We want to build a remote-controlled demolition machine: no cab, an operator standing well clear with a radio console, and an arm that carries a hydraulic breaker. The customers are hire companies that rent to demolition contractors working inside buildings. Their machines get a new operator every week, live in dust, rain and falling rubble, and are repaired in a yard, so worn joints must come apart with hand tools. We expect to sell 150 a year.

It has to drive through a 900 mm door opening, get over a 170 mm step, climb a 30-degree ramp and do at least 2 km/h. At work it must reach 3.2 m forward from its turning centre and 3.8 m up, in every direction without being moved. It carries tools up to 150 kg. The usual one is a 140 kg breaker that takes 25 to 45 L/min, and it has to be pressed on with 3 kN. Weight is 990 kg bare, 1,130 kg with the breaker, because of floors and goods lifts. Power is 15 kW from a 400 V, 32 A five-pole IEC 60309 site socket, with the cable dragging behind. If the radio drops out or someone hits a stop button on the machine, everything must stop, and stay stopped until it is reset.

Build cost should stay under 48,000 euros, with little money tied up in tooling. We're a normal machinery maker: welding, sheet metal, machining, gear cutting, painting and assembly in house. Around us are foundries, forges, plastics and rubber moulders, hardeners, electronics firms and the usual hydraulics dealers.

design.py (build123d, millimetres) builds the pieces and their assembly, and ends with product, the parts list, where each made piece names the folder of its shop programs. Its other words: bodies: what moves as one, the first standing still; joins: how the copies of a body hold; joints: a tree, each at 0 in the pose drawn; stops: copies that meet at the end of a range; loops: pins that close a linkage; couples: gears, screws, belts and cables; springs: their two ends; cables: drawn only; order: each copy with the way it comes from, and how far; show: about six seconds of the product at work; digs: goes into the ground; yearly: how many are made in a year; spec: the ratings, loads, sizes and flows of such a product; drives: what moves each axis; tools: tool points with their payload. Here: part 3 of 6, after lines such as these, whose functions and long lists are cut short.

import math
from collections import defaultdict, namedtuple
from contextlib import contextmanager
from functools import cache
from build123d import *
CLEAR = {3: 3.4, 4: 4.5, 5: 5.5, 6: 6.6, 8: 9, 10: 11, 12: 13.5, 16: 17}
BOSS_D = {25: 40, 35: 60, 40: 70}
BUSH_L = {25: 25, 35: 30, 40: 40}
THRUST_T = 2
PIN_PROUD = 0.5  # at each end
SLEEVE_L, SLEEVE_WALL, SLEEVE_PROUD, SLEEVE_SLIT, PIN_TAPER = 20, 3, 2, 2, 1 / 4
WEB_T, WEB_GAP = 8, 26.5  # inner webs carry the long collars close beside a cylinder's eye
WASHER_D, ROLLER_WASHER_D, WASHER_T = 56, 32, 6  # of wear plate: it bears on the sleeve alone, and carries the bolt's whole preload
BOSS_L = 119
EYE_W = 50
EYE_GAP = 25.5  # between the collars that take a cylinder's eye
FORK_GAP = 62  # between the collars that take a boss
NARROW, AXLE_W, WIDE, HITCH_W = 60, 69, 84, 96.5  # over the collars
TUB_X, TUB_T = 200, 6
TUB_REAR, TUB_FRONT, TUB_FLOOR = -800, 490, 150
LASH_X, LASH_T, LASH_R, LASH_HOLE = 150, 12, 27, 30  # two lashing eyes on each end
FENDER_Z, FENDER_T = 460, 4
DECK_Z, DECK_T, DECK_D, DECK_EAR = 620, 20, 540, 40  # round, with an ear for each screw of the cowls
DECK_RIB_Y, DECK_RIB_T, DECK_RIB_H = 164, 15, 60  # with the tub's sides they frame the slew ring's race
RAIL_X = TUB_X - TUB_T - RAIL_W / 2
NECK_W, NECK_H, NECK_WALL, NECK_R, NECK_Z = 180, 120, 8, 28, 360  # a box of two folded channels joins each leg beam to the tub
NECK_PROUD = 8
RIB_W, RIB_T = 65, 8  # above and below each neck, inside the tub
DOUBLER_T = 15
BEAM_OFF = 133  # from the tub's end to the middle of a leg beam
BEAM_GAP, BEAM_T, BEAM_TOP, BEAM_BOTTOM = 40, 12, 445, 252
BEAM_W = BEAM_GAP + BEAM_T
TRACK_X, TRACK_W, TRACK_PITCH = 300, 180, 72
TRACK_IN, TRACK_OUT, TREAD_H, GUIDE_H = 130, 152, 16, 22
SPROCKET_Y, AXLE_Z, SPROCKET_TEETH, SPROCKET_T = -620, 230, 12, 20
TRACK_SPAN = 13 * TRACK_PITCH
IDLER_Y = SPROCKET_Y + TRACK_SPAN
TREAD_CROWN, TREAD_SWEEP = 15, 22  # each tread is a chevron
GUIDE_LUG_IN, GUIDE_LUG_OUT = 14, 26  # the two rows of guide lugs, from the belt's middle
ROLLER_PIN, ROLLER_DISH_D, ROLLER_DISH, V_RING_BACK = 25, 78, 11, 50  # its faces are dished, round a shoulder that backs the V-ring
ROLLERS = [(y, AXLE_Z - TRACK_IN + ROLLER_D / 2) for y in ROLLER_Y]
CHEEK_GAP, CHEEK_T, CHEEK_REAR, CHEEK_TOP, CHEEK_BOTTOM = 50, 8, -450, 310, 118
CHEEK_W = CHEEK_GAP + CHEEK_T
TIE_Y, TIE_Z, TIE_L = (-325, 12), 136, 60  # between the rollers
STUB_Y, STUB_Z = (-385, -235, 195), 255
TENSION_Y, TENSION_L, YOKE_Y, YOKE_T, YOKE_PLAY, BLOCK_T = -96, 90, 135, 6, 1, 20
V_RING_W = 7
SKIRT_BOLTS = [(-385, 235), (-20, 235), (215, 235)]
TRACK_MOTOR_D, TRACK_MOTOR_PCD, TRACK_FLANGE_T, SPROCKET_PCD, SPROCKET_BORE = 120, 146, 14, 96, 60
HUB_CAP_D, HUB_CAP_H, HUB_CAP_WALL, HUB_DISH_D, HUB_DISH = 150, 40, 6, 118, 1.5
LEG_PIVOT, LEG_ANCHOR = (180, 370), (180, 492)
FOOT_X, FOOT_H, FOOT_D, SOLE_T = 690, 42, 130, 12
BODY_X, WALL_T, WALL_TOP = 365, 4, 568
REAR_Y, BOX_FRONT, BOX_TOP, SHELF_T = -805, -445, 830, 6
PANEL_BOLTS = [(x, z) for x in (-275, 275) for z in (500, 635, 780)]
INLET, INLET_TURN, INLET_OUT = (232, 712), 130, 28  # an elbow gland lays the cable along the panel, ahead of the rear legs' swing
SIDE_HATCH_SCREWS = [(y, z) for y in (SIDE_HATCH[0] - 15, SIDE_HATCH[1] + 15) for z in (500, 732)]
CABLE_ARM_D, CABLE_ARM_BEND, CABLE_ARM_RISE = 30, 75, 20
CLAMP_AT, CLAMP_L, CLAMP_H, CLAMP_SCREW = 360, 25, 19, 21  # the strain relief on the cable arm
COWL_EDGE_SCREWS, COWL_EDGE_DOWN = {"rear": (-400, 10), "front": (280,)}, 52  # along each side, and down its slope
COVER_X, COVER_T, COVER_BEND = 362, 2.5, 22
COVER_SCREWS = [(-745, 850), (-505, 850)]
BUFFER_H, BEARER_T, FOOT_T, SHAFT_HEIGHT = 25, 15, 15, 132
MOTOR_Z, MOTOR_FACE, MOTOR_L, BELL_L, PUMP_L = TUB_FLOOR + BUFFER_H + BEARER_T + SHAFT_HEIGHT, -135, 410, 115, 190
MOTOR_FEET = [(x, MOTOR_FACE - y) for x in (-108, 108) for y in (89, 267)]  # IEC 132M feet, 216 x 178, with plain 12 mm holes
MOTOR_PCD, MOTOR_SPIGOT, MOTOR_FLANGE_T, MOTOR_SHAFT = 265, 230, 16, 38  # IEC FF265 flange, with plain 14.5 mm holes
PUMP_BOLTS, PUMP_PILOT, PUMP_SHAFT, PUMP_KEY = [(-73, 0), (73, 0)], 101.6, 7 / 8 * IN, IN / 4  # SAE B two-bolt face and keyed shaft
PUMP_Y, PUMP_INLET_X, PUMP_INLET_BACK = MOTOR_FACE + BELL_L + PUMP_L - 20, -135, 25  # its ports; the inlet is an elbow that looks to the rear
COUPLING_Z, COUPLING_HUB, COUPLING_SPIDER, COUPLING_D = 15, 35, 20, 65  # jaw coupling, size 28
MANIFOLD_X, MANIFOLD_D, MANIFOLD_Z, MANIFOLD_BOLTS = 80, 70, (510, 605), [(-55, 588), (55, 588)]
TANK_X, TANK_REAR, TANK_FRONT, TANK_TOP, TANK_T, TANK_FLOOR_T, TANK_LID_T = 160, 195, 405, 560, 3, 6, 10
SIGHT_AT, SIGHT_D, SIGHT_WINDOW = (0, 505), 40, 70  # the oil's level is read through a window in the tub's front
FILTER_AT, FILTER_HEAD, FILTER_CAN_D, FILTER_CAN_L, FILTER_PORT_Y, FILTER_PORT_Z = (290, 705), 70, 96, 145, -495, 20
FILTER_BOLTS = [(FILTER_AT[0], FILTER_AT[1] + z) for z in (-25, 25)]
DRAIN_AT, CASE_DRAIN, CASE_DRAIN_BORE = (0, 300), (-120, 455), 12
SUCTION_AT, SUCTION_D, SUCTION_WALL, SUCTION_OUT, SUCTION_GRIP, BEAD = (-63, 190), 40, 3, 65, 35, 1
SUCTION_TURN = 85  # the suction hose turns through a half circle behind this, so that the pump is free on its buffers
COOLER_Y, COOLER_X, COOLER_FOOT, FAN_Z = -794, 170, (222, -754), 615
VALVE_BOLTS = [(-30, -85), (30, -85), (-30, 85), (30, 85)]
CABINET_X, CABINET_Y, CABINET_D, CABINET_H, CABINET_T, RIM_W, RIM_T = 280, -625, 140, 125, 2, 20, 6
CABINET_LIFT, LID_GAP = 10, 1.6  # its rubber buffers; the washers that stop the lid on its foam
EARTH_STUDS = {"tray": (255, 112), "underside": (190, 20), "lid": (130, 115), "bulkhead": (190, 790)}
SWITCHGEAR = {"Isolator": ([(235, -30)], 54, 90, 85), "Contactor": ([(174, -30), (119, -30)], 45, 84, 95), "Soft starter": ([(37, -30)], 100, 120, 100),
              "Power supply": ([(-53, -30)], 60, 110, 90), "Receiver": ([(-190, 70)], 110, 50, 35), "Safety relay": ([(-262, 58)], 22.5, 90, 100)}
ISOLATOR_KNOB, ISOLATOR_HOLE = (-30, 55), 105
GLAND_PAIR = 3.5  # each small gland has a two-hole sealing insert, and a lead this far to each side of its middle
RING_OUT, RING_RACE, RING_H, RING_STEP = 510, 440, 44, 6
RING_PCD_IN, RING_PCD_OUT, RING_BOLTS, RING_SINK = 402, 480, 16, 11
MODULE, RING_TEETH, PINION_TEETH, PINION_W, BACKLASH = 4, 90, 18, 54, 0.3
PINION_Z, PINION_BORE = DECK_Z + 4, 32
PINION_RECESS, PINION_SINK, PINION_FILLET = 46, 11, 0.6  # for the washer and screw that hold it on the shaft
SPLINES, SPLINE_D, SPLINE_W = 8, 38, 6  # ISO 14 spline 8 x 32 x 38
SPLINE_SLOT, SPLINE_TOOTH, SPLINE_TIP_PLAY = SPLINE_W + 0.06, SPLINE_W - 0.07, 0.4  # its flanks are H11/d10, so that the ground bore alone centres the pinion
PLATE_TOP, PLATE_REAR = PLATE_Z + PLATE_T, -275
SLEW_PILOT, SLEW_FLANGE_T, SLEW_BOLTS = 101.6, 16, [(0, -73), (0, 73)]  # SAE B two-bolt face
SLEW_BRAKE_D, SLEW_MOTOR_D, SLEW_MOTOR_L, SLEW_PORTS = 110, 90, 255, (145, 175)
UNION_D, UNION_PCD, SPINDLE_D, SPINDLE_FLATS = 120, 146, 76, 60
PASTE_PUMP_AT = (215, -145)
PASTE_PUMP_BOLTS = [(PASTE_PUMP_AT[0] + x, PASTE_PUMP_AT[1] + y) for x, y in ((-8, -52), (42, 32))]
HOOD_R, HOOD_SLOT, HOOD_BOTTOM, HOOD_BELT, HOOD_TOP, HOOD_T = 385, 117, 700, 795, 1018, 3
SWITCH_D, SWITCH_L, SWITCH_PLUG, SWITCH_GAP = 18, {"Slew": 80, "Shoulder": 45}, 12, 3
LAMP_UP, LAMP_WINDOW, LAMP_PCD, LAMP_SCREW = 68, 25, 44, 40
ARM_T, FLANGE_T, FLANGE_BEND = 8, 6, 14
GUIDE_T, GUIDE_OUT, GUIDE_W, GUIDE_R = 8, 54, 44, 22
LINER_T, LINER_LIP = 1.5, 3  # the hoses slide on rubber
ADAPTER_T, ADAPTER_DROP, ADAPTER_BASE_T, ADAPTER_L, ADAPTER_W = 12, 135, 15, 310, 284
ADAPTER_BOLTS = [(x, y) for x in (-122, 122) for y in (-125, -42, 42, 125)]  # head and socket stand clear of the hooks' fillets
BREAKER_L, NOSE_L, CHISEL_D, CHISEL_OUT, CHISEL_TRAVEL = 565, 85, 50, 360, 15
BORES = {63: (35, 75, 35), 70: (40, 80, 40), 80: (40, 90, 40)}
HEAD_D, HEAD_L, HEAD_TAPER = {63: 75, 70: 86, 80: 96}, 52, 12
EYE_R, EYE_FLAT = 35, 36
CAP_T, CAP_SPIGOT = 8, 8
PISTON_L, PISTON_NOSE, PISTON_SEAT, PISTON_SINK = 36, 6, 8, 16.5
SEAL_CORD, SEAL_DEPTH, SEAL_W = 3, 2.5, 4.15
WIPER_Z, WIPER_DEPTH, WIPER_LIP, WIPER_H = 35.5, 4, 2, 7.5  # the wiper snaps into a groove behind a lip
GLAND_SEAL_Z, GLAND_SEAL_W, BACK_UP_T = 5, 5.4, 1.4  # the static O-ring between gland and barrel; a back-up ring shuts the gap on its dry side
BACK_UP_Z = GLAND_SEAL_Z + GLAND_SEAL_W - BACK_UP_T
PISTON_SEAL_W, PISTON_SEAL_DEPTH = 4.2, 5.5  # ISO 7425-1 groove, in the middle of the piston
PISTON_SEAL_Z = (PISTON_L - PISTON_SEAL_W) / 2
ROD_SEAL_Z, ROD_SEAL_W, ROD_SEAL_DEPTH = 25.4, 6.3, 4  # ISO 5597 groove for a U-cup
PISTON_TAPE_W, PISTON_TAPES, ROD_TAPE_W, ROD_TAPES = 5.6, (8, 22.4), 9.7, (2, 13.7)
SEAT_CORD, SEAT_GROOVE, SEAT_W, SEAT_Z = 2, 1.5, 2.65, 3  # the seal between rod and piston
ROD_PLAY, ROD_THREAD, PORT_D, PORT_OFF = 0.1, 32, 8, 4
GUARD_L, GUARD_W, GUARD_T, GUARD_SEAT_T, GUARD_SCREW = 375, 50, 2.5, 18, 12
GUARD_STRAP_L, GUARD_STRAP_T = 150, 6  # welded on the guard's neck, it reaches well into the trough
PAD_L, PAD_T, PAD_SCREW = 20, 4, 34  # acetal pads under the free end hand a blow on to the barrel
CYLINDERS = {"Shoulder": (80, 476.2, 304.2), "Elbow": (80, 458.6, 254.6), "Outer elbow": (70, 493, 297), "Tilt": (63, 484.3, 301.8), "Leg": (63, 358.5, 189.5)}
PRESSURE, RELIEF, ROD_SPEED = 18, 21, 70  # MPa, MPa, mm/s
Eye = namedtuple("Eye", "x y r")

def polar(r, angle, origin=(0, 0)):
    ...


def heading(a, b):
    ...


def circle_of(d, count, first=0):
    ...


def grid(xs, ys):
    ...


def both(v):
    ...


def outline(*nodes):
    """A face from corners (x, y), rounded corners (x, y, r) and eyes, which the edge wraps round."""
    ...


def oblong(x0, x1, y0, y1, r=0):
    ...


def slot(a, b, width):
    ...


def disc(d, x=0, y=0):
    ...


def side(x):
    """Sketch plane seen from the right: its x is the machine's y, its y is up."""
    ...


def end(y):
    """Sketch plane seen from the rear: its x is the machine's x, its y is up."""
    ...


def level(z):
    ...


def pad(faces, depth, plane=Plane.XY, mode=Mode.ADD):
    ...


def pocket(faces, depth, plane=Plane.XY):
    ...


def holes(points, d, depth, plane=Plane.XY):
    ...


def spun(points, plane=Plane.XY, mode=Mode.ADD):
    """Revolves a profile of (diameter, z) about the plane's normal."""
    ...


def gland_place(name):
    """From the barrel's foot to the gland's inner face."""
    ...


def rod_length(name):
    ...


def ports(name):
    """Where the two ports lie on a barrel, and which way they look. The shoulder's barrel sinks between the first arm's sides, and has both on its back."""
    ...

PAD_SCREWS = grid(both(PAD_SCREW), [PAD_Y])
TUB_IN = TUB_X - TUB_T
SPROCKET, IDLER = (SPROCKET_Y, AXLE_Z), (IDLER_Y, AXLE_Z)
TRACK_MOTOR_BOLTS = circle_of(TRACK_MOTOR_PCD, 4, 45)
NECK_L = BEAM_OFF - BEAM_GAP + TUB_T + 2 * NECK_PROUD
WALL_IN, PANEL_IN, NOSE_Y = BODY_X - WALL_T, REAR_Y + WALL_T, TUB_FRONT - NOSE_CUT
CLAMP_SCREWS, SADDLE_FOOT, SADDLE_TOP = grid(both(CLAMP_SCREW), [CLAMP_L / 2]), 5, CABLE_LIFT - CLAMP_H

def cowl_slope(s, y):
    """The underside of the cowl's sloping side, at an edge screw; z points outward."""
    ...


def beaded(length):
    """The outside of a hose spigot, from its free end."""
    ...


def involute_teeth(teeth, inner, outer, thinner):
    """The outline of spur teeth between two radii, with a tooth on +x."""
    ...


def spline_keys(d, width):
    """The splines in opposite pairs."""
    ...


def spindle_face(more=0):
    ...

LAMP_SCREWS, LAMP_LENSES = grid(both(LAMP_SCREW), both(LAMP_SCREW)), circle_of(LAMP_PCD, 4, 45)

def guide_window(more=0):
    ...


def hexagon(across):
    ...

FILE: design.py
@cache
def make_hose_clamp():
    with BuildPart() as p:
        pad(disc(SUCTION_D + 12), 12)
        pad(disc(9, SUCTION_D / 2 + 10, 6), 26, side(-13))  # worm
        holes([(0, 0)], SUCTION_D + 10, 12)
    return p.part


@cache
def make_foam_frame(x, y, wide, t):
    """A closed run of foam tape, by its outer half sizes."""
    with BuildPart() as p:
        pad(oblong(*both(x), *both(y)), t)
        pocket(oblong(*both(x - wide), *both(y - wide)), t)
    return p.part


EARTH_H = 16


@cache
def make_earth_stud():
    with BuildPart() as p:
        spun([(0, 0), (12, 0), (12, 5), (6, 5), (6, EARTH_H), (0, EARTH_H)])
        pad(hexagon(10), 5, level(7))
    return p.part


@cache
def make_ring(outer, inner, high):
    with BuildPart() as p:
        pad(disc(outer), high)
        holes([(0, 0)], inner, high)
    return p.part


@cache
def make_o_ring(bore, cord=SEAL_CORD):
    with BuildPart() as p:
        Torus((bore + cord) / 2, cord / 2)
    return p.part


@cache
def make_piston_seal(bore):
    """Drawn free: the barrel squeezes its crown."""
    floor, wide = bore - 2 * PISTON_SEAL_DEPTH, PISTON_SEAL_W - 0.4
    with BuildPart() as p:
        spun([(floor, 1.4), (floor + 3, 0.4), (bore - 1, 0.4), (bore + 1.6, 1.6), (bore + 1.6, wide - 1.2), (bore - 1, wide), (floor + 3, wide), (floor, wide - 1)])
    return p.part


@cache
def make_rod_seal(rod):
    """A U-cup, drawn free; its lips look toward the oil."""
    floor = rod + 2 * ROD_SEAL_DEPTH
    with BuildPart() as p:
        spun([(rod - 1.2, 0.6), (rod + 1.6, 0.6), (rod + ROD_SEAL_DEPTH, 3.4), (floor - 1.6, 0.6), (floor + 0.6, 0.6), (floor - 0.2, 4), (floor - 0.2, ROD_SEAL_W), (rod + 0.2, ROD_SEAL_W), (rod + 0.2, 4)])
    return p.part


@cache
def make_wiper(rod):
    """Drawn free: its heel fills the groove, and its edge stands out of the gland."""
    heel, neck = rod + 2 * WIPER_DEPTH + 0.2, rod + 2 * (WIPER_DEPTH - WIPER_LIP) - 0.2
    with BuildPart() as p:
        spun([(rod + 1, 0.1), (heel, 0.1), (heel, SEAL_W), (neck, SEAL_W), (neck, WIPER_H - 2), (rod + 0.6, WIPER_H), (rod - 0.6, WIPER_H), (rod + 1, SEAL_W)])
    return p.part


@cache
def make_v_ring(pin):
    """It sits on a wheel's hub; its lip, drawn free, runs on the plate at z = 0 and lets old grease out."""
    hub = BOSS_D[pin]
    with BuildPart() as p:
        spun([(hub - 0.6, -V_RING_W), (hub + 10, -V_RING_W), (hub + 10, -3.5), (hub + 3, -3.5), (hub + 10, -0.4), (hub + 9, 0.8), (hub - 0.6, -3)])
    return p.part


ELBOW_H, ELBOW_L, BURST_NUT, BURST_END = 11, 18, 10, 30


@cache
def make_weld_elbow():
    """Its spigot points down into the port, and its hose nipple along x."""
    with BuildPart() as p:
        spun([(0, -3), (PORT_D - 0.2, -3), (PORT_D - 0.2, 0), (15, 0), (15, 16), (12, 18), (0, 18)])
        pad(disc(12, 0, ELBOW_H), ELBOW_L, side(0))
        holes([(0, 0)], 5, ELBOW_H + 5, level(-3))
        holes([(0, ELBOW_H)], 5, ELBOW_L, side(0))
    return p.part


@cache
def make_burst_valve():
    """Screwed onto a cylinder's elbow, ahead of the hose: it shuts the port when oil runs out faster than the valve block ever lets it."""
    with BuildPart() as p:
        pad(hexagon(17), 14, level(BURST_NUT))
        pad(disc(12), BURST_END - ELBOW_L, level(ELBOW_L))
        spun([(0, BURST_NUT), (12, BURST_NUT), (12, ELBOW_L), (5, ELBOW_L), (5, BURST_END), (0, BURST_END)], mode=Mode.SUBTRACT)
    return p.part


def on_track(s):
    """The place at s along the track's pitch line, from the top of the sprocket forward: x along it, y outward from the sprocket's axis."""
    r = SPROCKET_TEETH * TRACK_PITCH / 2 / math.pi
    back, s = divmod(s, TRACK_SPAN + math.pi * r)
    turn = -math.degrees(max(s - TRACK_SPAN, 0) / r)
    return Pos(TRACK_SPAN / 2, 0) * Rot(0, 0, 180 * back) * Pos(min(s, TRACK_SPAN) - TRACK_SPAN / 2, 0) * Rot(0, 0, turn)


@cache
def make_track():
    links = range(2 * TRACK_SPAN // TRACK_PITCH + SPROCKET_TEETH)
    tread = outline((-19, TRACK_OUT - 8), (19, TRACK_OUT - 8), (10, TRACK_OUT + TREAD_H), (-10, TRACK_OUT + TREAD_H))
    guide = outline((-16, TRACK_IN + 3), (-7, TRACK_IN - GUIDE_H), (7, TRACK_IN - GUIDE_H), (16, TRACK_IN + 3))
    with BuildPart() as p:
        pad(slot((0, 0), (TRACK_SPAN, 0), 2 * TRACK_OUT), TRACK_W, level(-TRACK_W / 2))
        pocket(slot((0, 0), (TRACK_SPAN, 0), 2 * TRACK_IN), TRACK_W, level(-TRACK_W / 2))
        between = [on_track((k + 0.5) * TRACK_PITCH) for k in links]
        wings = [Solid.extrude(level(s * TREAD_CROWN) * tread, Vector(TREAD_SWEEP, 0, s * (TRACK_W / 2 - TREAD_CROWN))) for s in (-1, 1)]
        chevron = Solid.extrude(level(-TREAD_CROWN) * tread, Vector(0, 0, 2 * TREAD_CROWN)).fuse(*wings)
        add([place * chevron for place in between])
        for z in (-GUIDE_LUG_OUT, GUIDE_LUG_IN):
            pad([place * guide for place in between], GUIDE_LUG_OUT - GUIDE_LUG_IN, level(z))
        pocket([on_track(k * TRACK_PITCH) * oblong(-17, 17, TRACK_IN - 3, TRACK_OUT + 1) for k in links], SPROCKET_T + 6, level(-SPROCKET_T / 2 - 3))
    return p.part


TRACK_HUB = TRACK_X - SPROCKET_T / 2 - TUB_X  # from the motor's flange to the sprocket
TRACK_SPIGOT = TRACK_HUB + SPROCKET_T + HUB_CAP_H - HUB_CAP_WALL
TRACK_MOTOR_L = 160


@cache
def make_track_motor():
    with BuildPart() as p:
        spun([(0, -TRACK_MOTOR_L), (96, -TRACK_MOTOR_L), (104, 4 - TRACK_MOTOR_L), (104, -70), (TRACK_MOTOR_D, -62), (TRACK_MOTOR_D, 0), (112, TRACK_FLANGE_T), (104, 64), (0, 64)])
        pad(oblong(-68, 68, -68, 68, 16), TRACK_FLANGE_T)
        holes(TRACK_MOTOR_BOLTS, CLEAR[12], TRACK_FLANGE_T)
        spun([(0, 0), (66, 0), (66, 30), (50.1, 30), (50.1, 64), (0, 64)], mode=Mode.SUBTRACT)
    return p.part


@cache
def make_track_hub():
    with BuildPart() as p:
        spun([(0, 0.2), (65.9, 0.2), (65.9, 29.8), (50, 29.8), (50, 65), (124, 65), (124, TRACK_HUB), (SPROCKET_BORE, TRACK_HUB), (SPROCKET_BORE, TRACK_SPIGOT - 1),
              (SPROCKET_BORE - 2, TRACK_SPIGOT), (0, TRACK_SPIGOT)])
        holes(circle_of(SPROCKET_PCD, 6), 12, TRACK_HUB - 65, level(65))
        holes([(0, 0)], 10, 24, level(TRACK_SPIGOT - 24))
    return p.part


@cache
def make_foot_pad():
    with BuildPart() as p:
        spun([(0, 0), (FOOT_D - 8, 0, 8), (FOOT_D, FOOT_H - 14, 6), (FOOT_D - 20, FOOT_H), (12, FOOT_H), (12, FOOT_H + SOLE_T), (0, FOOT_H + SOLE_T)])
    return p.part


RING_HOLE_DEPTH = 30


@cache
def make_ring_inner():
    r = MODULE * RING_TEETH / 2
    race = RING_H / 2 + RING_STEP / 2
    with BuildPart() as p:
        spun([(0, 0), (RING_RACE - 2, 0), (RING_RACE - 2, race - 9), (RING_RACE + 16, race), (RING_RACE - 2, race + 9), (RING_RACE - 2, RING_H), (0, RING_H)])
        pocket(involute_teeth(RING_TEETH, r - 0.8 * MODULE, r + 1.25 * MODULE, 0), RING_H)
        holes(circle_of(RING_PCD_IN, RING_BOLTS), CLEAR[12], RING_H)
        holes(circle_of(RING_PCD_IN, RING_BOLTS), 20, RING_SINK, level(RING_H - RING_SINK))
    return p.part


@cache
def make_ring_outer():
    race, top = RING_H / 2 + RING_STEP / 2, RING_H + RING_STEP
    with BuildPart() as p:
        spun([(RING_RACE, RING_STEP), (RING_OUT, RING_STEP), (RING_OUT, top), (RING_RACE, top), (RING_RACE, race + 8.1), (RING_RACE + 16.2, race), (RING_RACE, race - 8.1)])
        holes(circle_of(RING_PCD_OUT, RING_BOLTS), 12, RING_HOLE_DEPTH, level(top - RING_HOLE_DEPTH))
    return p.part


@cache
def make_slew_motor():
    """From the flange up: taper roller bearings, gear set, valve and spring brake."""
    brake, d, top = SLEW_BRAKE_D, SLEW_MOTOR_D, SLEW_MOTOR_L
    with BuildPart() as p:
        spun([(0, -9), (SLEW_PILOT - 0.05, -9), (SLEW_PILOT - 0.05, 0), (100, SLEW_FLANGE_T), (100, 80), (d, 85), (d, top - 55), (brake, top - 52), (brake, top - 4), (brake - 8, top), (0, top)])
        pad(outline(Eye(*SLEW_BOLTS[0], 14), Eye(0, 0, 56), Eye(*SLEW_BOLTS[1], 14), Eye(0, 0, 56)), SLEW_FLANGE_T)
        pad(oblong(0, 80, -28, 28, 4), 60, level(SLEW_PORTS[0] - 15))  # ports, cross-port reliefs, and the shuttle valve that lifts the brake
        holes(SLEW_BOLTS, CLEAR[12], SLEW_FLANGE_T)
        spun([(0, -9), (45.1, -9), (45.1, 10), (70, 10), (70, 70), (0, 70)], mode=Mode.SUBTRACT)
    return p.part


SHAFT_TIP = PINION_Z + PINION_SINK + 0.5 - PLATE_TOP


@cache
def make_slew_shaft():
    top, tip = PINION_Z + PINION_W - PLATE_TOP, SHAFT_TIP
    with BuildPart() as p:
        spun([(0, tip), (PINION_BORE - 2, tip), (PINION_BORE - 0.02, tip + 1), (PINION_BORE - 0.02, top), (45, top), (45, 10.2), (69.9, 10.2), (69.9, 69.8), (0, 69.8)])
        for pair in spline_keys(SPLINE_D - SPLINE_TIP_PLAY, SPLINE_TOOTH):
            pad(pair, top - tip - 2, level(tip + 2))
        holes([(0, 0)], 8, 18, level(tip))
    return p.part


UNION_DROP, SPINDLE_TOP = 115, PLATE_TOP - DECK_Z + 50


@cache
def make_union_housing():
    with BuildPart() as p:
        spun([(0, -UNION_DROP), (UNION_D, -UNION_DROP), (UNION_D, 0), (170, 0), (170, 12), (0, 12)])
        holes(circle_of(UNION_PCD, 4, 45), CLEAR[10], 12)
        spun([(0, -100), (90, -100), (90, -85), (SPINDLE_D + 0.1, -85), (SPINDLE_D + 0.1, 12), (0, 12)], mode=Mode.SUBTRACT)
    return p.part


@cache
def make_union_spindle():
    with BuildPart() as p:
        spun([(0, -99.8), (89.9, -99.8), (89.9, -85.2), (SPINDLE_D, -85.2), (SPINDLE_D, 45), (0, 45)])
        pad(spindle_face(), SPINDLE_TOP - 45, level(45))
    return p.part


@cache
def make_valve_block(sections, feet):
    """A sectional valve along y: each section has a solenoid at both ends and two ports on top."""
    pitch, lift = 36, 22 if feet else 12
    half = sections * pitch / 2
    with BuildPart() as p:
        if feet:
            pad([oblong(-92, 92, y - 13, y + 13, 4) for y in both(135)], lift)
            pad(oblong(-45, 45, -148, 148), 10, level(lift - 6))
            holes(grid(both(75), both(135)), CLEAR[10], lift)
        else:
            pad(oblong(-42, 42, -98, 98, 4), lift + 4)
            holes(VALVE_BOLTS, 8, lift + 4)
        wide = 45 if feet else 26
        pad(oblong(-wide, wide, -half - 20, half + 20, 3), 80, level(lift))
        spots = [(-half + pitch * (k + 0.5), lift + 40) for k in range(sections)]
        pad([disc(32, *s) for s in spots], 2 * wide + (70 if feet else 52), side(-wide - (35 if feet else 26)))
        pad([disc(18, x, y) for x in both(13) for y, _ in spots], 12, level(lift + 80))
    return p.part


@cache
def make_paste_pump():
    spots = [(x - PASTE_PUMP_AT[0], y - PASTE_PUMP_AT[1]) for x, y in PASTE_PUMP_BOLTS]
    with BuildPart() as p:
        pad([disc(22, *s) for s in spots], 18)
        pad(slot(*spots, 22), 8, level(16))
        spun([(0, 16), (56, 16), (56, 60), (66, 60), (66, 170), (50, 180), (0, 180)], Plane((17, -10, 0)))
        holes(spots, CLEAR[8], 24)
    return p.part


@cache
def make_motor():
    """z runs forward from the flange's face, y is up."""
    feet = [(x, y - MOTOR_FACE) for x, y in MOTOR_FEET]
    with BuildPart() as p:
        spun([(0, -MOTOR_L), (215, -MOTOR_L), (250, 22 - MOTOR_L), (250, -320), (216, -320), (216, -30), (200, -MOTOR_FLANGE_T), (300, -MOTOR_FLANGE_T), (300, 0), (MOTOR_SPIGOT, 0), (MOTOR_SPIGOT, 4), (0, 4)])
        pad([Rot(0, 0, a) * oblong(100, 124, -2, 2) for a in range(-30, 211, 15)], 260, level(-320))
        pad([oblong(x - 32, x + 22, -SHAFT_HEIGHT, FOOT_T - SHAFT_HEIGHT) for x in (-98, 108)] + [oblong(x - 7, x + 7, -120, -55) for x in both(83)], 222, level(-289))
        pad(oblong(-55, 55, 100, 165, 6), 110, level(-260))  # terminal box
        holes(circle_of(MOTOR_PCD, 4, 45), 14.5, MOTOR_FLANGE_T, level(-MOTOR_FLANGE_T))
        holes([(x, -z) for x, z in feet], 12, FOOT_T, Plane((0, -SHAFT_HEIGHT, 0), (1, 0, 0), (0, 1, 0)))
        spun([(0, -300), (140, -300), (140, -60), (45.1, -60), (45.1, 4), (0, 4)], mode=Mode.SUBTRACT)
    return p.part


@cache
def make_rotor():
    with BuildPart() as p:
        spun([(0, -299.7), (139, -299.7), (139, -60.3), (45, -60.3), (45, 8), (MOTOR_SHAFT, 8), (MOTOR_SHAFT, 50), (0, 50)])
        pad(oblong(-5, 5, 0, MOTOR_SHAFT / 2 + 3), 32, level(16))  # key
    return p.part


@cache
def make_coupling():
    pump_hub = level(COUPLING_Z + COUPLING_HUB + COUPLING_SPIDER)
    with BuildPart() as p:
        pad(disc(COUPLING_D), 2 * COUPLING_HUB + COUPLING_SPIDER, level(COUPLING_Z))
        pocket(disc(MOTOR_SHAFT) + oblong(-5, 5, 0, MOTOR_SHAFT / 2 + 3.3), COUPLING_HUB + 2, level(COUPLING_Z))
        pocket(disc(PUMP_SHAFT) + oblong(*both(PUMP_KEY / 2), 0, PUMP_SHAFT / 2 + 3), COUPLING_HUB, pump_hub)
    return p.part


@cache
def make_bell_housing():
    with BuildPart() as p:
        spun([(MOTOR_SPIGOT + 0.1, 0), (300, 0), (300, 14), (236, 14), (176, BELL_L - 20), (176, BELL_L), (PUMP_PILOT + 0.05, BELL_L), (PUMP_PILOT + 0.05, BELL_L - 20), (160, BELL_L - 20), (MOTOR_SPIGOT + 0.1, 6)])
        holes(circle_of(MOTOR_PCD, 4, 45), 12, 14)
        holes(PUMP_BOLTS, 12, 20, level(BELL_L - 20))
    return p.part


@cache
def make_pump():
    with BuildPart() as p:
        spun([(0, -9), (PUMP_PILOT, -9), (PUMP_PILOT, 0), (110, 14), (116, 50), (150, 70), (150, 150), (0, 150)])
        pad(outline(Eye(-73, 0, 14), Eye(0, 0, 60), Eye(73, 0, 14), Eye(0, 0, 60)), 14)
        pad(oblong(-70, 70, -65, 65, 14), 40, level(PUMP_L - 40))
        pad(oblong(-25, 25, 60, 110, 4), 90, level(90))  # load-sensing regulator
        inlet, bore = Plane((-PUMP_INLET_X, 0, PUMP_L - 20 - PUMP_INLET_BACK), z_dir=(0, 0, -1)), SUCTION_D - 2 * SUCTION_WALL
        pad(oblong(60, 25 - PUMP_INLET_X, -25, 25, 12), PUMP_INLET_BACK + 20, level(inlet.origin.Z))
        spun([(0, 0), (0, SUCTION_GRIP), *beaded(SUCTION_GRIP)], inlet)
        holes([(0, 0)], bore, SUCTION_GRIP, inlet)
        holes(PUMP_BOLTS, CLEAR[12], 14)
        spun([(0, -9), (25.1, -9), (25.1, 60), (90, 60), (90, 140), (0, 140)], mode=Mode.SUBTRACT)
    return p.part


@cache
def make_pump_shaft():
    with BuildPart() as p:
        spun([(0, -41), (PUMP_SHAFT, -41), (PUMP_SHAFT, -8), (25, -8), (25, 60.2), (89.5, 60.2), (89.5, 139.8), (0, 139.8)])
        pad(oblong(*both(PUMP_KEY / 2), 0, PUMP_SHAFT / 2 + 2.8), 25, level(-39))  # key
    return p.part


SUCTION_ENDS = [Vector(PUMP_INLET_X, PUMP_Y - PUMP_INLET_BACK - 1, MOTOR_Z), Vector(SUCTION_AT[0], TANK_REAR - SUCTION_OUT + SUCTION_GRIP - 1, SUCTION_AT[1])]


@cache
def make_suction_hose():
    """Drawn in its place."""
    a, b = [Vector(spot.X, SUCTION_TURN, spot.Z) for spot in SUCTION_ENDS]
    with BuildPart() as p:
        with BuildLine() as path:
            Line(SUCTION_ENDS[0], a)
            TangentArc(a, b, tangent=(0, -1, 0))
            Line(b, SUCTION_ENDS[1])
        with BuildSketch(Plane(SUCTION_ENDS[0], z_dir=(0, -1, 0))):
            Circle(SUCTION_D / 2 + 5)
            Circle(SUCTION_D / 2 - 0.5, mode=Mode.SUBTRACT)
        sweep(path=path.line)
    return p.part


@cache
def make_drain_nipple():
    with BuildPart() as p:
        spun([(0, 0), (20, 0), (20, 10), (22, 10), (22, 28), (0, 28)])
        pad(hexagon(24), 8, level(9))
        holes([(0, 0)], CASE_DRAIN_BORE, 28)
    return p.part


@cache
def make_manifold():
    """Seen from the rear; it shares the pump's oil out to the three valve blocks, and its two shuttle valves pass the highest load pressure back."""
    with BuildPart() as p:
        pad(oblong(*both(MANIFOLD_X), *MANIFOLD_Z, 3), MANIFOLD_D, level(-MANIFOLD_D))
        pad([Pos(x, 585) * hexagon(22) for x in (-50, -10)], 12, level(-MANIFOLD_D - 12))
        holes(MANIFOLD_BOLTS, 10, 20, level(-20))
    return p.part


@cache
def make_buffer():
    with BuildPart() as p:
        spun([(10, 0), (50, 0), (46, BUFFER_H / 2), (50, BUFFER_H), (10, BUFFER_H), (10, BUFFER_H + 18), (0, BUFFER_H + 18), (0, 13), (10, 13)])
    return p.part


@cache
def make_cabinet_buffer():
    with BuildPart() as p:
        spun([(0, -10), (6, -10), (6, 0), (25, 0), (25, CABINET_LIFT), (6, CABINET_LIFT), (6, CABINET_LIFT + 10), (0, CABINET_LIFT + 10)])
    return p.part


@cache
def make_return_filter():
    """Seen from the rear: its two ports look inboard, the fill coupling outboard, and the can toward z."""
    with BuildPart() as p:
        pad(oblong(-40, 40, -45, 45, 10), FILTER_HEAD)
        spun([(0, 0), (FILTER_CAN_D, 0), (FILTER_CAN_D, FILTER_CAN_L, 14), (0, FILTER_CAN_L)], level(FILTER_HEAD))
        spun([(0, 0), (24, 0), (24, 12), (20, 12), (20, 26), (0, 26)], Plane((40, 0, FILTER_HEAD - 20), z_dir=(1, 0, 0)))
        holes([(x - FILTER_AT[0], z - FILTER_AT[1]) for x, z in FILTER_BOLTS], 8, 16)
    return p.part


@cache
def make_return_pipe():
    with BuildPart() as p:
        spun([(0, -190), (40, -190), (40, 0), (44, 0), (44, 40, 8), (0, 40)])
        pad(outline(Eye(-46, 0, 10), Eye(0, 0, 40), Eye(46, 0, 10), Eye(0, 0, 40)), 8)
        pad(disc(30, 0, 22), 48, end(0))
        holes(grid(both(46), [0]), CLEAR[8], 8)
    return p.part


@cache
def make_sight_glass():
    with BuildPart() as p:
        spun([(0, -12), (SIGHT_D, -12), (SIGHT_D, 0), (SIGHT_D + 7, 0), (SIGHT_D + 7, 2), (0, 2)])
        pad(hexagon(SIGHT_D), 8)
        holes([(0, 0)], SIGHT_D - 10, 2, level(6))
    return p.part


@cache
def make_tank_fitting(d, head, high, dip):
    """Screwed into the tank's lid, on a sealing ring of its own."""
    with BuildPart() as p:
        spun([(0, -dip), (12, -dip), (12, -12), (d, -12), (d, 0), (head, 0), (head, high - 4), (head - 8, high), (0, high)])
    return p.part


COOLER_T, SHROUD_T = 60, 62


@cache
def make_cooler():
    """Seen from the rear; z points toward the grilles."""
    floor = FENDER_Z + FENDER_T
    with BuildPart() as p:
        pad(oblong(*both(COOLER_X), floor + 6, 765, 4), COOLER_T, level(-COOLER_T))
        pocket([oblong(-140, 140, z, z + 7) for z in range(floor + 22, 730, 14)], COOLER_T, level(-COOLER_T))
        pad(oblong(*both(COOLER_FOOT[0] + 14), floor, floor + 6), COOLER_T, level(-COOLER_T))
        pad(disc(290, 0, FAN_Z) - disc(280, 0, FAN_Z), SHROUD_T, level(-COOLER_T - SHROUD_T))
        pad([Pos(0, FAN_Z) * Rot(0, 0, a) * oblong(-142, 142, -5, 5) for a in (45, 135)], 6, level(-COOLER_T - SHROUD_T))
        pad([disc(d, 0, FAN_Z) - disc(d - 6, 0, FAN_Z) for d in range(110, 261, 25)], 3, level(-COOLER_T - SHROUD_T))  # finger guard
        hub = Plane((0, FAN_Z, -COOLER_T - SHROUD_T))
        spun([(0, -34), (90, -34), (90, 14), (0, 14)], hub)
        spun([(0, -20), (40, -20), (40, 0), (10.1, 0), (10.1, 14), (0, 14)], hub, Mode.SUBTRACT)
        holes([(x, COOLER_FOOT[1] - COOLER_Y) for x in both(COOLER_FOOT[0])], CLEAR[8], 6, Plane((0, floor, 0), (1, 0, 0), (0, 1, 0)))
    return p.part


@cache
def make_fan():
    with BuildPart() as p:
        spun([(0, -19.8), (39.8, -19.8), (39.8, -0.2), (10, -0.2), (10, 18), (90, 18), (90, 50), (0, 50)])
        for a in range(0, 360, 60):
            pad(outline((40, -16), (130, -34, 12), (130, 34, 12), (40, 16)), 2.5, Plane(Pos(0, 0, 33) * Rot(0, 0, a) * Rot(24, 0, 0)))
    return p.part


@cache
def make_switchgear(name):
    _, wide, deep, high = SWITCHGEAR[name]
    with BuildPart() as p:
        pad(oblong(*both(wide / 2), *both(deep / 2), 2), high * 0.65)
        pad(oblong(*both(wide / 2), *both(deep / 4), 2), high)
        pad(oblong(-10, 10, *both(deep / 2 + 13), 2), 4)
        holes(grid([0], both(deep / 2 + 7)), CLEAR[4], 4)
        if name == "Isolator":
            pad(disc(22, 0, ISOLATOR_KNOB[1] - CABINET_T), wide / 2 + 22, side(0))
    return p.part


@cache
def make_isolator_handle():
    with BuildPart() as p:
        spun([(22, 0), (48, 0), (48, 8), (24, 12), (24, 52), (0, 52), (0, 4), (22, 4)])
        pad(slot((0, -14), (0, 14), 12), 22, level(50))
    return p.part


@cache
def make_switch(length):
    """It senses toward -z; its plug is at the top."""
    with BuildPart() as p:
        spun([(0, 0), (SWITCH_D - 1, 0), (SWITCH_D, 0.5), (SWITCH_D, length), (12, length), (12, length + SWITCH_PLUG), (0, length + SWITCH_PLUG)])
    return p.part


@cache
def make_antenna():
    with BuildPart() as p:
        spun([(0, -12), (20, -12), (20, 0), (50, 0), (48, 15, 6), (0, 15)])
    return p.part


@cache
def make_cable_gland(d, cable, count):
    """Its seal is drawn closed on the cables."""
    with BuildPart() as p:
        pad(hexagon(d + 4), 5)
        spun([(0, -12), (d, -12), (d, 5), (d + 2, 5), (d + 2, 22), (d - 4, 28), (0, 28)])
        holes([(0, 0)], 0.7 * d, 26, level(-12))
        holes(grid(both(GLAND_PAIR) if count == 2 else [0], [0]), cable, 14, level(14))
    return p.part


@cache
def make_elbow_gland():
    """Its thread points down, and the cable leaves along x."""
    outlet = Plane((0, 0, INLET_OUT), z_dir=(1, 0, 0))
    with BuildPart() as p:
        pad(hexagon(36), 5)
        spun([(0, -12), (32, -12), (32, 5), (35, 5), (35, INLET_OUT + 19, 12), (0, INLET_OUT + 19)])
        spun([(0, 0), (30, 0), (30, 18), (34, 18), (34, 30), (28, 34), (0, 34)], outlet)
        holes([(0, 0)], 24, INLET_OUT + 24, level(-12))
        holes([(0, 0)], 20, 24, outlet)
        holes([(0, 0)], MAINS, 34, outlet)
    return p.part


@cache
def make_cable_clamp():
    """One half; the pair closes 1 mm under the cable's sheath."""
    with BuildPart() as p:
        pad(oblong(-30, 30, 0, CLAMP_H), CLAMP_L)
        holes([(0, 0)], 16, CLAMP_L)
        holes(CLAMP_SCREWS, CLEAR[8], CLAMP_H, end(CLAMP_H))
    return p.part


@cache
def make_grommet(hole, t, bore):
    with BuildPart() as p:
        spun([(bore, -2.5), (hole + 4, -2.5, 1), (hole + 4, 0), (hole, 0), (hole, t), (hole + 4, t), (hole + 4, t + 2.5, 1), (bore, t + 2.5)])
    return p.part


@cache
def make_guide_liner():
    with BuildPart() as p:
        pad(guide_window(), GUIDE_T)
        for z in (-LINER_T, GUIDE_T):
            pad(guide_window(LINER_LIP), LINER_T, level(z))
        pocket(guide_window(-LINER_T), GUIDE_T + 2 * LINER_T, level(-LINER_T))
    return p.part


@cache
def make_tube_plug():
    """Its two ribs are 1 over the tube's bore, and are squeezed in it."""
    core, fin = CABLE_ARM_D - 8, CABLE_ARM_D - 5
    with BuildPart() as p:
        fins = [corner for z in (-11, -6) for corner in ((core, z), (fin, z + 2), (fin, z + 3), (core, z + 3))]
        spun([(0, -12), (core, -12), *fins, (core, 0), (CABLE_ARM_D, 0), (CABLE_ARM_D, 4, 2), (0, 4)])
    return p.part


@cache
def make_button(mushroom):
    head = [(20, 10), (40, 10), (40, 17, 5), (0, 21)] if mushroom else [(20, 9, 1), (0, 9)]
    with BuildPart() as p:
        spun([(0, -42), (18, -42), (18, -14), (22, -14), (22, 0), (30, 0), (30, 6), (20, 6), *head])
    return p.part


PLUG_L = 236


@cache
def make_supply_plug():
    """IEC 60309 plug and coupler, 32 A, five poles."""
    with BuildPart() as p:
        spun([(0, 0), (30, 0), (42, 30), (60, 42), (66, 105), (92, 108), (92, 126), (76, 130), (70, 190), (44, 205), (30, PLUG_L), (0, PLUG_L)])
    return p.part


@cache
def make_lamp():
    with BuildPart() as p:
        pad(oblong(-48, 48, -48, 48, 10), 10, level(-10))
        spun([(0, -48), (64, -48), (80, -36), (80, -10), (0, -10)])
        holes(LAMP_SCREWS, 5, 10, level(-10))
        pad([disc(LAMP_WINDOW - 1, *s) for s in LAMP_LENSES], HOOD_T + 1)
    return p.part


@cache
def make_tool_coupling():
    """ISO 16028 flat-face coupling, half inch, with a bulkhead thread."""
    with BuildPart() as p:
        pad(hexagon(32), 14)
        spun([(0, -30), (22, -30), (22, 14), (36, 14), (36, 58), (28, 58), (28, 84), (0, 84)])
        holes([(0, 0)], 12, 114, level(-30))
    return p.part


BREAKER_FLANGE_T, CHISEL_COLLAR = 24, 500
BREAKER_PORTS = [(-40, 135, 290), (40, -148, 200)]  # pressure in front, return behind


@cache
def make_breaker():
    """One-piece body; z runs from the adapter toward the chisel, y toward the front."""
    with BuildPart() as p:
        pad(oblong(*both(ADAPTER_W / 2), *both(ADAPTER_L / 2), 14), BREAKER_FLANGE_T)
        loft([level(z) * oblong(*both(x), y0, y1, r) for z, x, y0, y1, r in ((BREAKER_FLANGE_T, 88, -135, 112, 22), (190, 88, -118, 108, 26), (340, 82, -92, 88, 40))], ruled=True)
        spun([(0, 330), (184, 330), (184, 520), (204, 535), (204, BREAKER_L), (0, BREAKER_L)])
        spun([(0, 0), (176, 0), (176, 104), (150, 104), (150, 114), (134, 120), (0, 120)], accumulator := Plane((0, 0, 140), z_dir=(1, 0, 0)))
        pad([Pos(*spot) * hexagon(18) for spot in circle_of(108, 6)] + [hexagon(24)], 7.5, accumulator.offset(120))  # its cover's bolts and gas plug
        for x, y, z in BREAKER_PORTS:
            pad(oblong(x - 22, x + 22, *sorted((0.45 * y, y + math.copysign(20, y))), 10), 56, level(z))
        holes(ADAPTER_BOLTS, 12, BREAKER_FLANGE_T)
        spun([(0, 90), (56, 90), (56, 400), (CHISEL_D + 0.2, 400), (CHISEL_D + 0.2, BREAKER_L), (0, BREAKER_L)], mode=Mode.SUBTRACT)
        pocket(oblong(-33, 33, *both(CHISEL_D / 2 + 1.2)), 20 + 2 * CHISEL_TRAVEL, level(CHISEL_COLLAR - CHISEL_TRAVEL))
    return p.part


@cache
def make_breaker_nose():
    with BuildPart() as p:
        spun([(CHISEL_D + 0.2, 0), (196, 0), (196, NOSE_L - 25), (150, NOSE_L), (CHISEL_D + 0.2, NOSE_L)])
        pad(disc(30, 58, 36), 196, Plane((-98, 0, 0), (0, 1, 0), (1, 0, 0)))  # the chisel's retainer bar
    return p.part


CHISEL_TIP = BREAKER_L + NOSE_L + CHISEL_OUT

@cache
def make_chisel():
    with BuildPart() as p:
        spun([(0, 420), (CHISEL_D, 420), (CHISEL_D, CHISEL_TIP - 110), (8, CHISEL_TIP), (0, CHISEL_TIP)])
        pad(oblong(-32, 32, *both(CHISEL_D / 2 + 1), 8), 20, level(CHISEL_COLLAR))  # the collar's flats keep it from turning
    return p.part


# ---------------------------------------------------------------- putting it together
# Each put() places copies in the frame at hand, gives them to the body at hand, and is a step of the order of assembly.

at, bodies = defaultdict(list), defaultdict(list, frame=[])
joins, order, joints, loops, stops, couples, drives, springs = [], [], [], [], [], [], [], []
now = {"body": "frame", "frame": Location(), "steps": order}
X, Y, Z = Vector(1, 0, 0), Vector(0, 1, 0), Vector(0, 0, 1)
FLIP = Rot(180, 0, 0)


def place_of(where):
    return where.location if isinstance(where, Plane) else where


def numbers(v):
    return [round(c, 9) + 0 for c in v]


def spot_in(frame, *p):
    return numbers((frame * Pos(*p)).position)


def way_in(frame, way):
    return numbers((frame * Pos(way)).position - frame.position)


@contextmanager
def on(body=None, frame=None, within=None):
    before = dict(now)
    now.update(body=body or now["body"], frame=(frame or now["frame"]) * place_of(within or Location()))
    yield
    now.update(body=before["body"], frame=before["frame"])


def step(copies, way, travel, **words):
    if isinstance(way, list):
        words["path"] = [way_in(now["frame"], Vector(move)) for move in way]
    elif way is not None and now["steps"]:
        words.update({"from": way_in(now["frame"], Vector(way).normalized()), "travel": travel})
    now["steps"].append({"put": copies, **words})


@contextmanager
def group(name, way=None, travel=0):
    """What is put inside is built aside, and then comes in as one."""
    outer, now["steps"] = now["steps"], []
    yield
    outer.append({"group": name, "steps": now["steps"]})
    now["steps"] = outer
    step(["@" + name], way, travel)


def copy(piece, where=Location(), body=None):
    at[piece].append(now["frame"] * place_of(where))
    bodies[body or now["body"]].append(name := f"{piece}-{len(at[piece])}")
    return name


def put(piece, where=Location(), way=None, travel=150, weld=(), press=(), **words):
    """One copy; it comes along its own z unless a way is given."""
    name = copy(piece, where)
    step([name], Vector(way_in(place_of(where), Z)) if way is None and not words else way, travel, **words)
    joins.extend([[name, other, "weld"] for other in weld] + [[name, other, "press"] for other in press])
    return name


def screws(piece, face, spots=((0, 0),), travel=60):
    """Screws whose heads bear on the face."""
    names = [copy(piece, place_of(face) * Pos(*s)) for s in spots]
    step(names, Vector(way_in(place_of(face), Z)), travel)
    return names


def hinge(name, parent, child, frame, span=None, **words):
    joints.append({"name": name, "type": "hinge", "on": parent, "moves": child, "at": spot_in(frame, 0, 0), "axis": way_in(frame, Z), **({"range": span} if span else {}), **words})
    return joints[-1]


def unit(fixed, moving, body, where, way=None, travel=150):
    """The two parts of a bought unit that moves."""
    pair = [copy(fixed, where), copy(moving, where, body)]
    step(pair, Vector(way_in(place_of(where), Z)) if way is None else way, travel)
    return pair


def hand(s, spot, z):
    """A place across a joint: on the side s, z from the middle, looking outward."""
    return Pos(*spot, s * z) * (Location() if s > 0 else FLIP)


def size(v):
    return f"{v:g}".replace(".", ",")


def collar(plate, s, pin, spot, inner, outer):
    kind = "Dark collar" if plate.startswith(("Turret", "Hitch", "Track")) else "Collar"  # it is painted with its weldment
    return put(f"{kind} {pin}x{size(outer - inner)}", hand(s, spot, inner), travel=80, weld=[plate])


def bushes(boss, pin, spot, length=BOSS_L, dirt_seals=True):
    for s in (-1, 1):
        bush = put(f"Flanged bush {pin}", hand(s, spot, length / 2 - BUSH_L[pin]), travel=60, press=[boss])
        if dirt_seals:
            put(f"Boss seal {pin}", hand(s, spot, (length / 2 + FORK_GAP) / 2), travel=10, press=[bush])


def eye_bush(eye, pin, face):
    bush = put(f"Bush {pin}", face, press=[eye])
    for s in (-1, 1):
        put(f"Eye seal {pin}", face.location * Pos(0, 0, EYE_W / 2) * hand(s, (0, 0), (EYE_W / 2 - THRUST_T + EYE_GAP) / 2), travel=10, press=[bush])


def sealed(hub, spot, length, gap, pin=35, ring="V-ring"):
    """A wheel's bushes, and the V-rings that keep grit out of them."""
    bushes(hub, pin, spot, length, False)
    for s in (-1, 1):
        put(ring, hand(s, spot, gap), travel=20, press=[hub])


def pinned(pin, half, spot, s=1, nipple="Grease bolt", washer="Pin washer"):
    """The pin goes in from the side s, and is greased there."""
    put(f"Pin {pin}x{size(2 * (half + PIN_PROUD))}", hand(s, spot, -half - PIN_PROUD), travel=2 * half + 10)
    for end_of_pin, bolt in ((-s, "Bolt M12x25"), (s, nipple)):
        face = hand(end_of_pin, spot, half + SLEEVE_PROUD)
        put(f"Pin sleeve {pin}", face * Pos(0, 0, -SLEEVE_L), travel=SLEEVE_L + 2)
        if half == AXLE_W and end_of_pin != s:  # beside the tub, a short bolt comes in from the front with its washer on
            with group(f"axle bolt {len(at['Bolt M12x20']) + 1}", [(0, 0, 14.5 * end_of_pin), (IDLER_Y + 130 - spot[0], 0, 0)]):
                put(washer, face)
                screws("Bolt M12x20", face * Pos(0, 0, WASHER_T), travel=30)
        else:
            put(washer, face, travel=20)
            screws(bolt, face * Pos(0, 0, WASHER_T), travel=30)


def web_at(s, gap=WEB_GAP):
    return Pos(0, 0, gap if s > 0 else -gap - WEB_T)


def weld_nuts(d, face, spots, sheet):
    for spot in spots:
        put(f"Weld nut M{d}", place_of(face) * Pos(*spot), travel=15, weld=[sheet])


def box_section(sides, gap, t, bosses, flanges, collars, webs=(), closed=False):
    """Two side plates on their bosses, closed by strips; the collars go in last. A web names its collar's place and its strips; a closed box has its strips welded to the end bosses."""
    first = put(sides, Pos(0, 0, -gap - t))
    tubes = [put(f"Boss {pin}", Pos(*spot, -BOSS_L / 2), weld=[first]) for pin, spot in bosses]
    strips = [put(piece, where, Z, weld=[first]) for piece, where in flanges]
    inner_webs = defaultdict(list)
    for s in (-1, 1):
        for piece, spot, on_strips in webs:
            inner_webs[s, spot].append(put(piece, web_at(s), weld=[strips[k] for k in on_strips]))
    if closed:
        joins.extend([flat, tube, "weld"] for flat in strips for tube in tubes[:2])
    second = put(sides, Pos(0, 0, gap), weld=tubes + strips)
    for s, plate in ((-1, first), (1, second)):
        for pin, spot, inner, outer in collars:
            ring = collar(plate, s, pin, spot, inner, outer)
            joins.extend([ring, web, "weld"] for web in inner_webs[s, spot])
    return first, second, tubes, strips


def cylinder(label, name, parent, child, a, b, swing, way=Y, flip=False, pulling=False, guard=False, nipples=(-Z, -Z)):
    """Builds a cylinder between the pins a and b of the frame at hand; way is given along (z) and across (y) it.

    swing is the angle of the hinge that it works, with the rod in and out; pulling rates it by its ring side.
    """
    bore, closed, stroke = CYLINDERS[name]
    rod_d, _, pin = BORES[bore]
    length, tube_z = math.dist(a, b), EYE_FLAT + CAP_T
    gland_z, rod_z = tube_z + gland_place(name), length - EYE_FLAT - rod_length(name)
    piston_z = rod_z + PISTON_SEAT - PISTON_L
    barrel_body, rod_body = f"{label} barrel", f"{label} rod"
    with on(barrel_body, within=Plane((*a, 0), (0, 0, -1 if flip else 1), (*polar(1, heading(a, b)), 0))):
        frame = barrels[label] = now["frame"]
        with group(f"{label} cylinder", way, 500):
            barrel = put(f"{name} barrel", Pos(0, 0, tube_z))
            elbows = [Plane(Vector(spot) + Z * tube_z, nipple, out) for (spot, out), nipple in zip(ports(name), nipples)]
            for elbow in elbows:
                put("Weld elbow", elbow, weld=[barrel])
            cap = put(f"Cap {bore}", Pos(0, 0, EYE_FLAT), -Z, weld=[barrel])
            foot = Plane((-EYE_W / 2, 0, 0), Z, X)
            eye = put(f"Eye {pin}", foot, -Z, weld=[cap])
            eye_bush(eye, pin, foot)
            for elbow in elbows:
                put("Burst valve", elbow.location * Pos(0, 0, ELBOW_H) * side(0).location, travel=12)
                nipple_ends[label].append(elbow.from_local_coords((BURST_END, 0, ELBOW_H)))
            with group(f"{label} rod", Z, stroke + 120):
                with on(rod_body):
                    rod = put(f"{name} rod", Pos(0, 0, rod_z))
                    head = Plane((-EYE_W / 2, 0, length), -Z, X)
                    eye = put(f"Eye {pin}", head, Z, weld=[rod])
                    saddle = Plane((0, EYE_R, length - 12), -X, Y)
                    if guard:
                        put("Guard seat", saddle, weld=[eye])
                    eye_bush(eye, pin, head)
                with group(f"{label} gland", -Z, stroke + 80):
                    gland = put(f"Gland {bore}", Pos(0, 0, gland_z))
                    put(f"Back-up ring {bore}", Pos(0, 0, gland_z + BACK_UP_Z), in_place="wound")
                    put(f"Bore seal {bore}", Pos(0, 0, gland_z + (GLAND_SEAL_Z + BACK_UP_Z) / 2), -Z, 30)
                    for z in ROD_TAPES:
                        put(f"Rod guide {rod_d}", Pos(0, 0, gland_z + z), in_place="wound")
                    put(f"Rod seal {rod_d}", Pos(0, 0, gland_z + ROD_SEAL_Z), Z, 40)
                    put(f"Wiper {rod_d}", Pos(0, 0, gland_z + WIPER_Z), Z, 20)
                with on(rod_body):
                    put(f"Seat seal {rod_d}", Pos(0, 0, rod_z + SEAT_Z + SEAT_W / 2), -Z, 20)
                    with group(f"{label} piston", -Z, 40):
                        piston = put(f"Piston {bore}", Pos(0, 0, piston_z))
                        seal = put(f"Piston seal {bore}", Pos(0, 0, piston_z + PISTON_SEAL_Z), -Z, 40)
                        for z in PISTON_TAPES:
                            put(f"Piston guide {bore}", Pos(0, 0, piston_z + z), in_place="wound")
                    screws("Screw M16x40", Pos(0, 0, piston_z + PISTON_SINK) * FLIP, travel=70)
            if guard:
                with on(rod_body):
                    web, pads = saddle.offset(GUARD_SEAT_T), int((EYE_R + GUARD_SEAT_T - HEAD_D[bore] / 2) // PAD_T)
                    with group(f"{label} guard", Y, 150):
                        trough = put("Rod guard", web)
                        put("Guard strap", web.offset(GUARD_T), weld=[trough])
                        for k in range(pads):
                            put("Guard pad", web.offset(-PAD_T * (k + 1)), -Y, 50)
                        screws(f"Button screw M5x{(16, 20, 25)[pads - 1]}", web.offset(GUARD_T), PAD_SCREWS)
                        screws("Stop nut M5", web.offset(-PAD_T * pads).location * Rot(0, 180, 0), PAD_SCREWS)
                    screws("Button screw M8x20", web.offset(GUARD_T + GUARD_STRAP_T), grid(both(GUARD_SCREW), [0]))
    across = Plane((0, 0, 0), Z, X).location
    hinge(barrel_body, parent, barrel_body, frame * across)
    travel = [round(closed - length, 2), round(closed + stroke - length, 2)]
    joints.append({"name": rod_body, "type": "slide", "on": barrel_body, "moves": rod_body, "at": spot_in(frame, 0, 0, gland_z), "axis": way_in(frame, Z), "range": travel})
    stops.extend([{"joint": rod_body, "at": travel[0], "between": [piston, cap]}, {"joint": rod_body, "at": travel[1], "between": [piston, gland]}])
    loops.append({"between": [rod_body, child], "at": spot_in(frame, 0, 0, length), "axis": way_in(frame, X)})
    area = math.pi / 4 * (bore ** 2 - pulling * rod_d ** 2)
    drive(rod_body, [barrel, piston], round(PRESSURE * area), round(RELIEF * area), ROD_SPEED)
    stops.extend({"joint": label, "at": angle, "between": [piston, other]} for angle, other in zip(swing, (cap, gland)))
    return [seal, barrel]


def drive(joint, by, rated, peak, speed, brake=True):
    """The track motors and the slew motor have spring brakes; a cylinder's brake is the oil that its load-holding valve shuts in."""
    drives.append({"joint": joint, "by": by, "rated": round(rated, 2), "peak": round(peak, 2), "speed": speed, "brake": brake})


barrels, nipple_ends = {}, defaultdict(list)  # each cylinder's frame, and where its two hoses begin in it
HANDS = {1: "right", -1: "left"}
BEAMS = {"rear": end(TUB_REAR - BEAM_OFF).location, "front": Rot(0, 0, 180) * end(-TUB_FRONT - BEAM_OFF).location}


def lateral(s, x, y=0, z=0):
    """A plane on the machine's side s that looks outward, with y up."""
    return Plane((s * x, y, z), (0, s, 0), (s, 0, 0))


def upright(s, inner, t):
    """For a plate that is drawn as seen from the right and used on both sides."""
    return side(inner if s > 0 else -inner - t)


# chassis weldment
tub, beam_bosses = {}, {}
for s in HANDS:
    with group(f"{HANDS[s]} tub side", s * X, 100):
        tub[s] = put("Tub side", upright(s, TUB_IN, TUB_T))
        put("Rail", Pos(s * RAIL_X, 0, TUB_FLOOR), -s * X, weld=[tub[s]])
        put("Motor doubler", upright(s, TUB_IN - DOUBLER_T, DOUBLER_T).location * Pos(*SPROCKET), -s * X, weld=[tub[s]])
        if s > 0:
            ends = {"rear": put("Tub rear", Pos(0, TUB_REAR, 0), -Y, weld=[tub[s]]), "front": put("Tub front", Pos(0, TUB_FRONT, 0) * Rot(0, 0, 180), Y, weld=[tub[s]])}
joins += [[tub[-1], plate, "weld"] for plate in ends.values()]
for which, inside in (("rear", Pos(0, TUB_REAR + TUB_T)), ("front", Pos(0, TUB_FRONT - TUB_T - RIB_W))):
    for z in (NECK_Z - NECK_H / 2 - RIB_T, NECK_Z + NECK_H / 2):
        put("Neck rib", inside * Pos(0, 0, z), travel=350, weld=[ends[which], *tub.values()])
for frame, plate in zip((Pos(0, TUB_REAR), Pos(0, TUB_FRONT) * Rot(0, 0, 180)), ends.values()):
    for x in both(LASH_X):
        put("Lashing eye", frame * Pos(x, 0, NECK_Z - NECK_H / 2 - RIB_T), Vector(way_in(frame, -Y)), weld=[plate])
# The whole chassis is too large for the mill. The bare tub, with deck and ribs welded on, stands on its table for the slew ring's seat and threads.
# Leg beams and track frames are machined on their own, and then welded on in a jig, far from the seat.
with group("deck", Z, 150):
    deck = put("Deck", level(DECK_Z - DECK_T))
    ribs = [put("Deck rib", end(y + DECK_RIB_T / 2).location * Pos(0, DECK_Z - DECK_T), -Z, weld=[deck]) for y in both(DECK_RIB_Y)]
joins += [[piece, wall, "weld"] for piece in (deck, *ribs) for wall in tub.values()]
for which, frame in BEAMS.items():
    with on(frame=frame):
        with group(f"{which} neck", Z, 150):
            root = Pos(0, NECK_Z, NECK_PROUD - BEAM_GAP - NECK_L)
            half = put("Neck half", root)
            neck = [half, put("Neck half", root * Rot(0, 0, 180), -X, weld=[half])]
        with group(f"{which} beam", Z, 100):
            inner = put("Beam inner plate", Pos(0, 0, -BEAM_W))
            for x in both(LEG_ANCHOR[0]):
                put(f"Collar 35x{size(BEAM_W - EYE_GAP)}", hand(-1, (x, LEG_ANCHOR[1]), EYE_GAP), Z, weld=[inner])
            beam_bosses[which] = [put("Dark boss 35", Pos(x, LEG_PIVOT[1], -BOSS_L / 2), weld=[inner]) for x in both(LEG_PIVOT[0])]
            strips = [put("Beam flange", Plane((0, z, 0), X, Y), Z, weld=[inner]) for z in (BEAM_BOTTOM + 6, BEAM_TOP - FLANGE_T)]
            with group(f"{which} beam face", Z, 100):
                outer = put(f"Beam {which} plate", Pos(0, 0, BEAM_GAP))
                for x in both(LEG_ANCHOR[0]):
                    put(f"Collar 35x{size(BEAM_W - EYE_GAP)}", hand(1, (x, LEG_ANCHOR[1]), EYE_GAP), -Z, weld=[outer])
        joins += [[half, other, "weld"] for half in neck for other in (ends[which], inner)] + [[outer, other, "weld"] for other in beam_bosses[which] + strips]
for s, label in HANDS.items():
    stubs = [put("Track stub", lateral(s, TUB_X, y, STUB_Z), weld=[tub[s]]) for y in STUB_Y]
    with group(f"{label} track frame", s * X, 150):
        inner = put("Track cheek", upright(s, TRACK_X - CHEEK_W, CHEEK_T))
        ties = [put("Tension block", end(TENSION_Y + BLOCK_T).location * Pos(s * TRACK_X, AXLE_Z), s * X, weld=[inner])]
        ties += [put("Track tie", Pos(s * TRACK_X, y, TIE_Z), s * X, weld=[inner]) for y in TIE_Y]
        outer = put("Track cheek", upright(s, TRACK_X + CHEEK_GAP, CHEEK_T), s * X, weld=ties)
        put("Track roof", Pos(s * TRACK_X, 0, CHEEK_TOP), weld=[inner, outer])
        with on(within=side(s * TRACK_X)):
            for way, cheek in ((-s, inner), (s, outer)):
                for spot in ROLLERS:
                    collar(cheek, way, ROLLER_PIN, spot, CHEEK_GAP, AXLE_W)
                put(f"Track skid {HANDS[way]}", Location(), -Y, weld=[cheek])
        for y, z in SKIRT_BOLTS:
            put("Skirt stud", lateral(s, TRACK_X + CHEEK_W, y, z), weld=[outer])
    joins += [[inner, stub, "weld"] for stub in stubs]
walls = []
for s in HANDS:
    fender = put("Fender", level(FENDER_Z) if s > 0 else Pos(0, 0, FENDER_Z + FENDER_T) * Rot(0, 180, 0), s * X, 250, weld=[tub[s]])
    walls.append(put(f"Body wall {HANDS[s]}", Location(), Z, 400, weld=[fender, ends["front"]]))
    weld_nuts(8, Pos(0, 0, FENDER_Z) * Rot(0, 180, 0), [(-s * COOLER_FOOT[0], COOLER_FOOT[1])], fender)
    weld_nuts(10, end(PANEL_IN + WALL_T).location * Rot(0, 180, 0), [(-x, z) for x, z in PANEL_BOLTS if s * x > 0], walls[-1])
    weld_nuts(8, lateral(-s, -WALL_IN), [(-s * y, z) for y, z in SIDE_HATCH_SCREWS], walls[-1])
    for y in sum(COWL_EDGE_SCREWS.values(), ()):
        with group(f"cowl bracket {len(at['Cowl bracket']) + 1}", Z, 150):
            bracket = put("Cowl bracket", Pos(0, y) * Rot(0, 0, 90 - 90 * s))
            weld_nuts(8, cowl_slope(s, y) * Pos(0, 0, -WALL_T) * FLIP, [(0, 0)], bracket)
        joins.append([bracket, walls[-1], "weld"])
bulkhead = put("Bulkhead", end(BOX_FRONT), Z, 300, weld=walls)
put("Earth stud", end(BOX_FRONT - WALL_T).location * Pos(*EARTH_STUDS["bulkhead"]), travel=30, weld=[bulkhead])
shelf = put("Shelf", level(BOX_TOP - SHELF_T), weld=[*walls, bulkhead])
for s in HANDS:
    for y, z in COVER_SCREWS:
        put("Cover tab", lateral(s, COVER_X - COVER_T - 10, y, z), Z, weld=[shelf])
for which, frame in BEAMS.items():
    with on(frame=frame):
        for boss, x in zip(beam_bosses[which], both(LEG_PIVOT[0])):
            bushes(boss, 35, (x, LEG_PIVOT[1]))
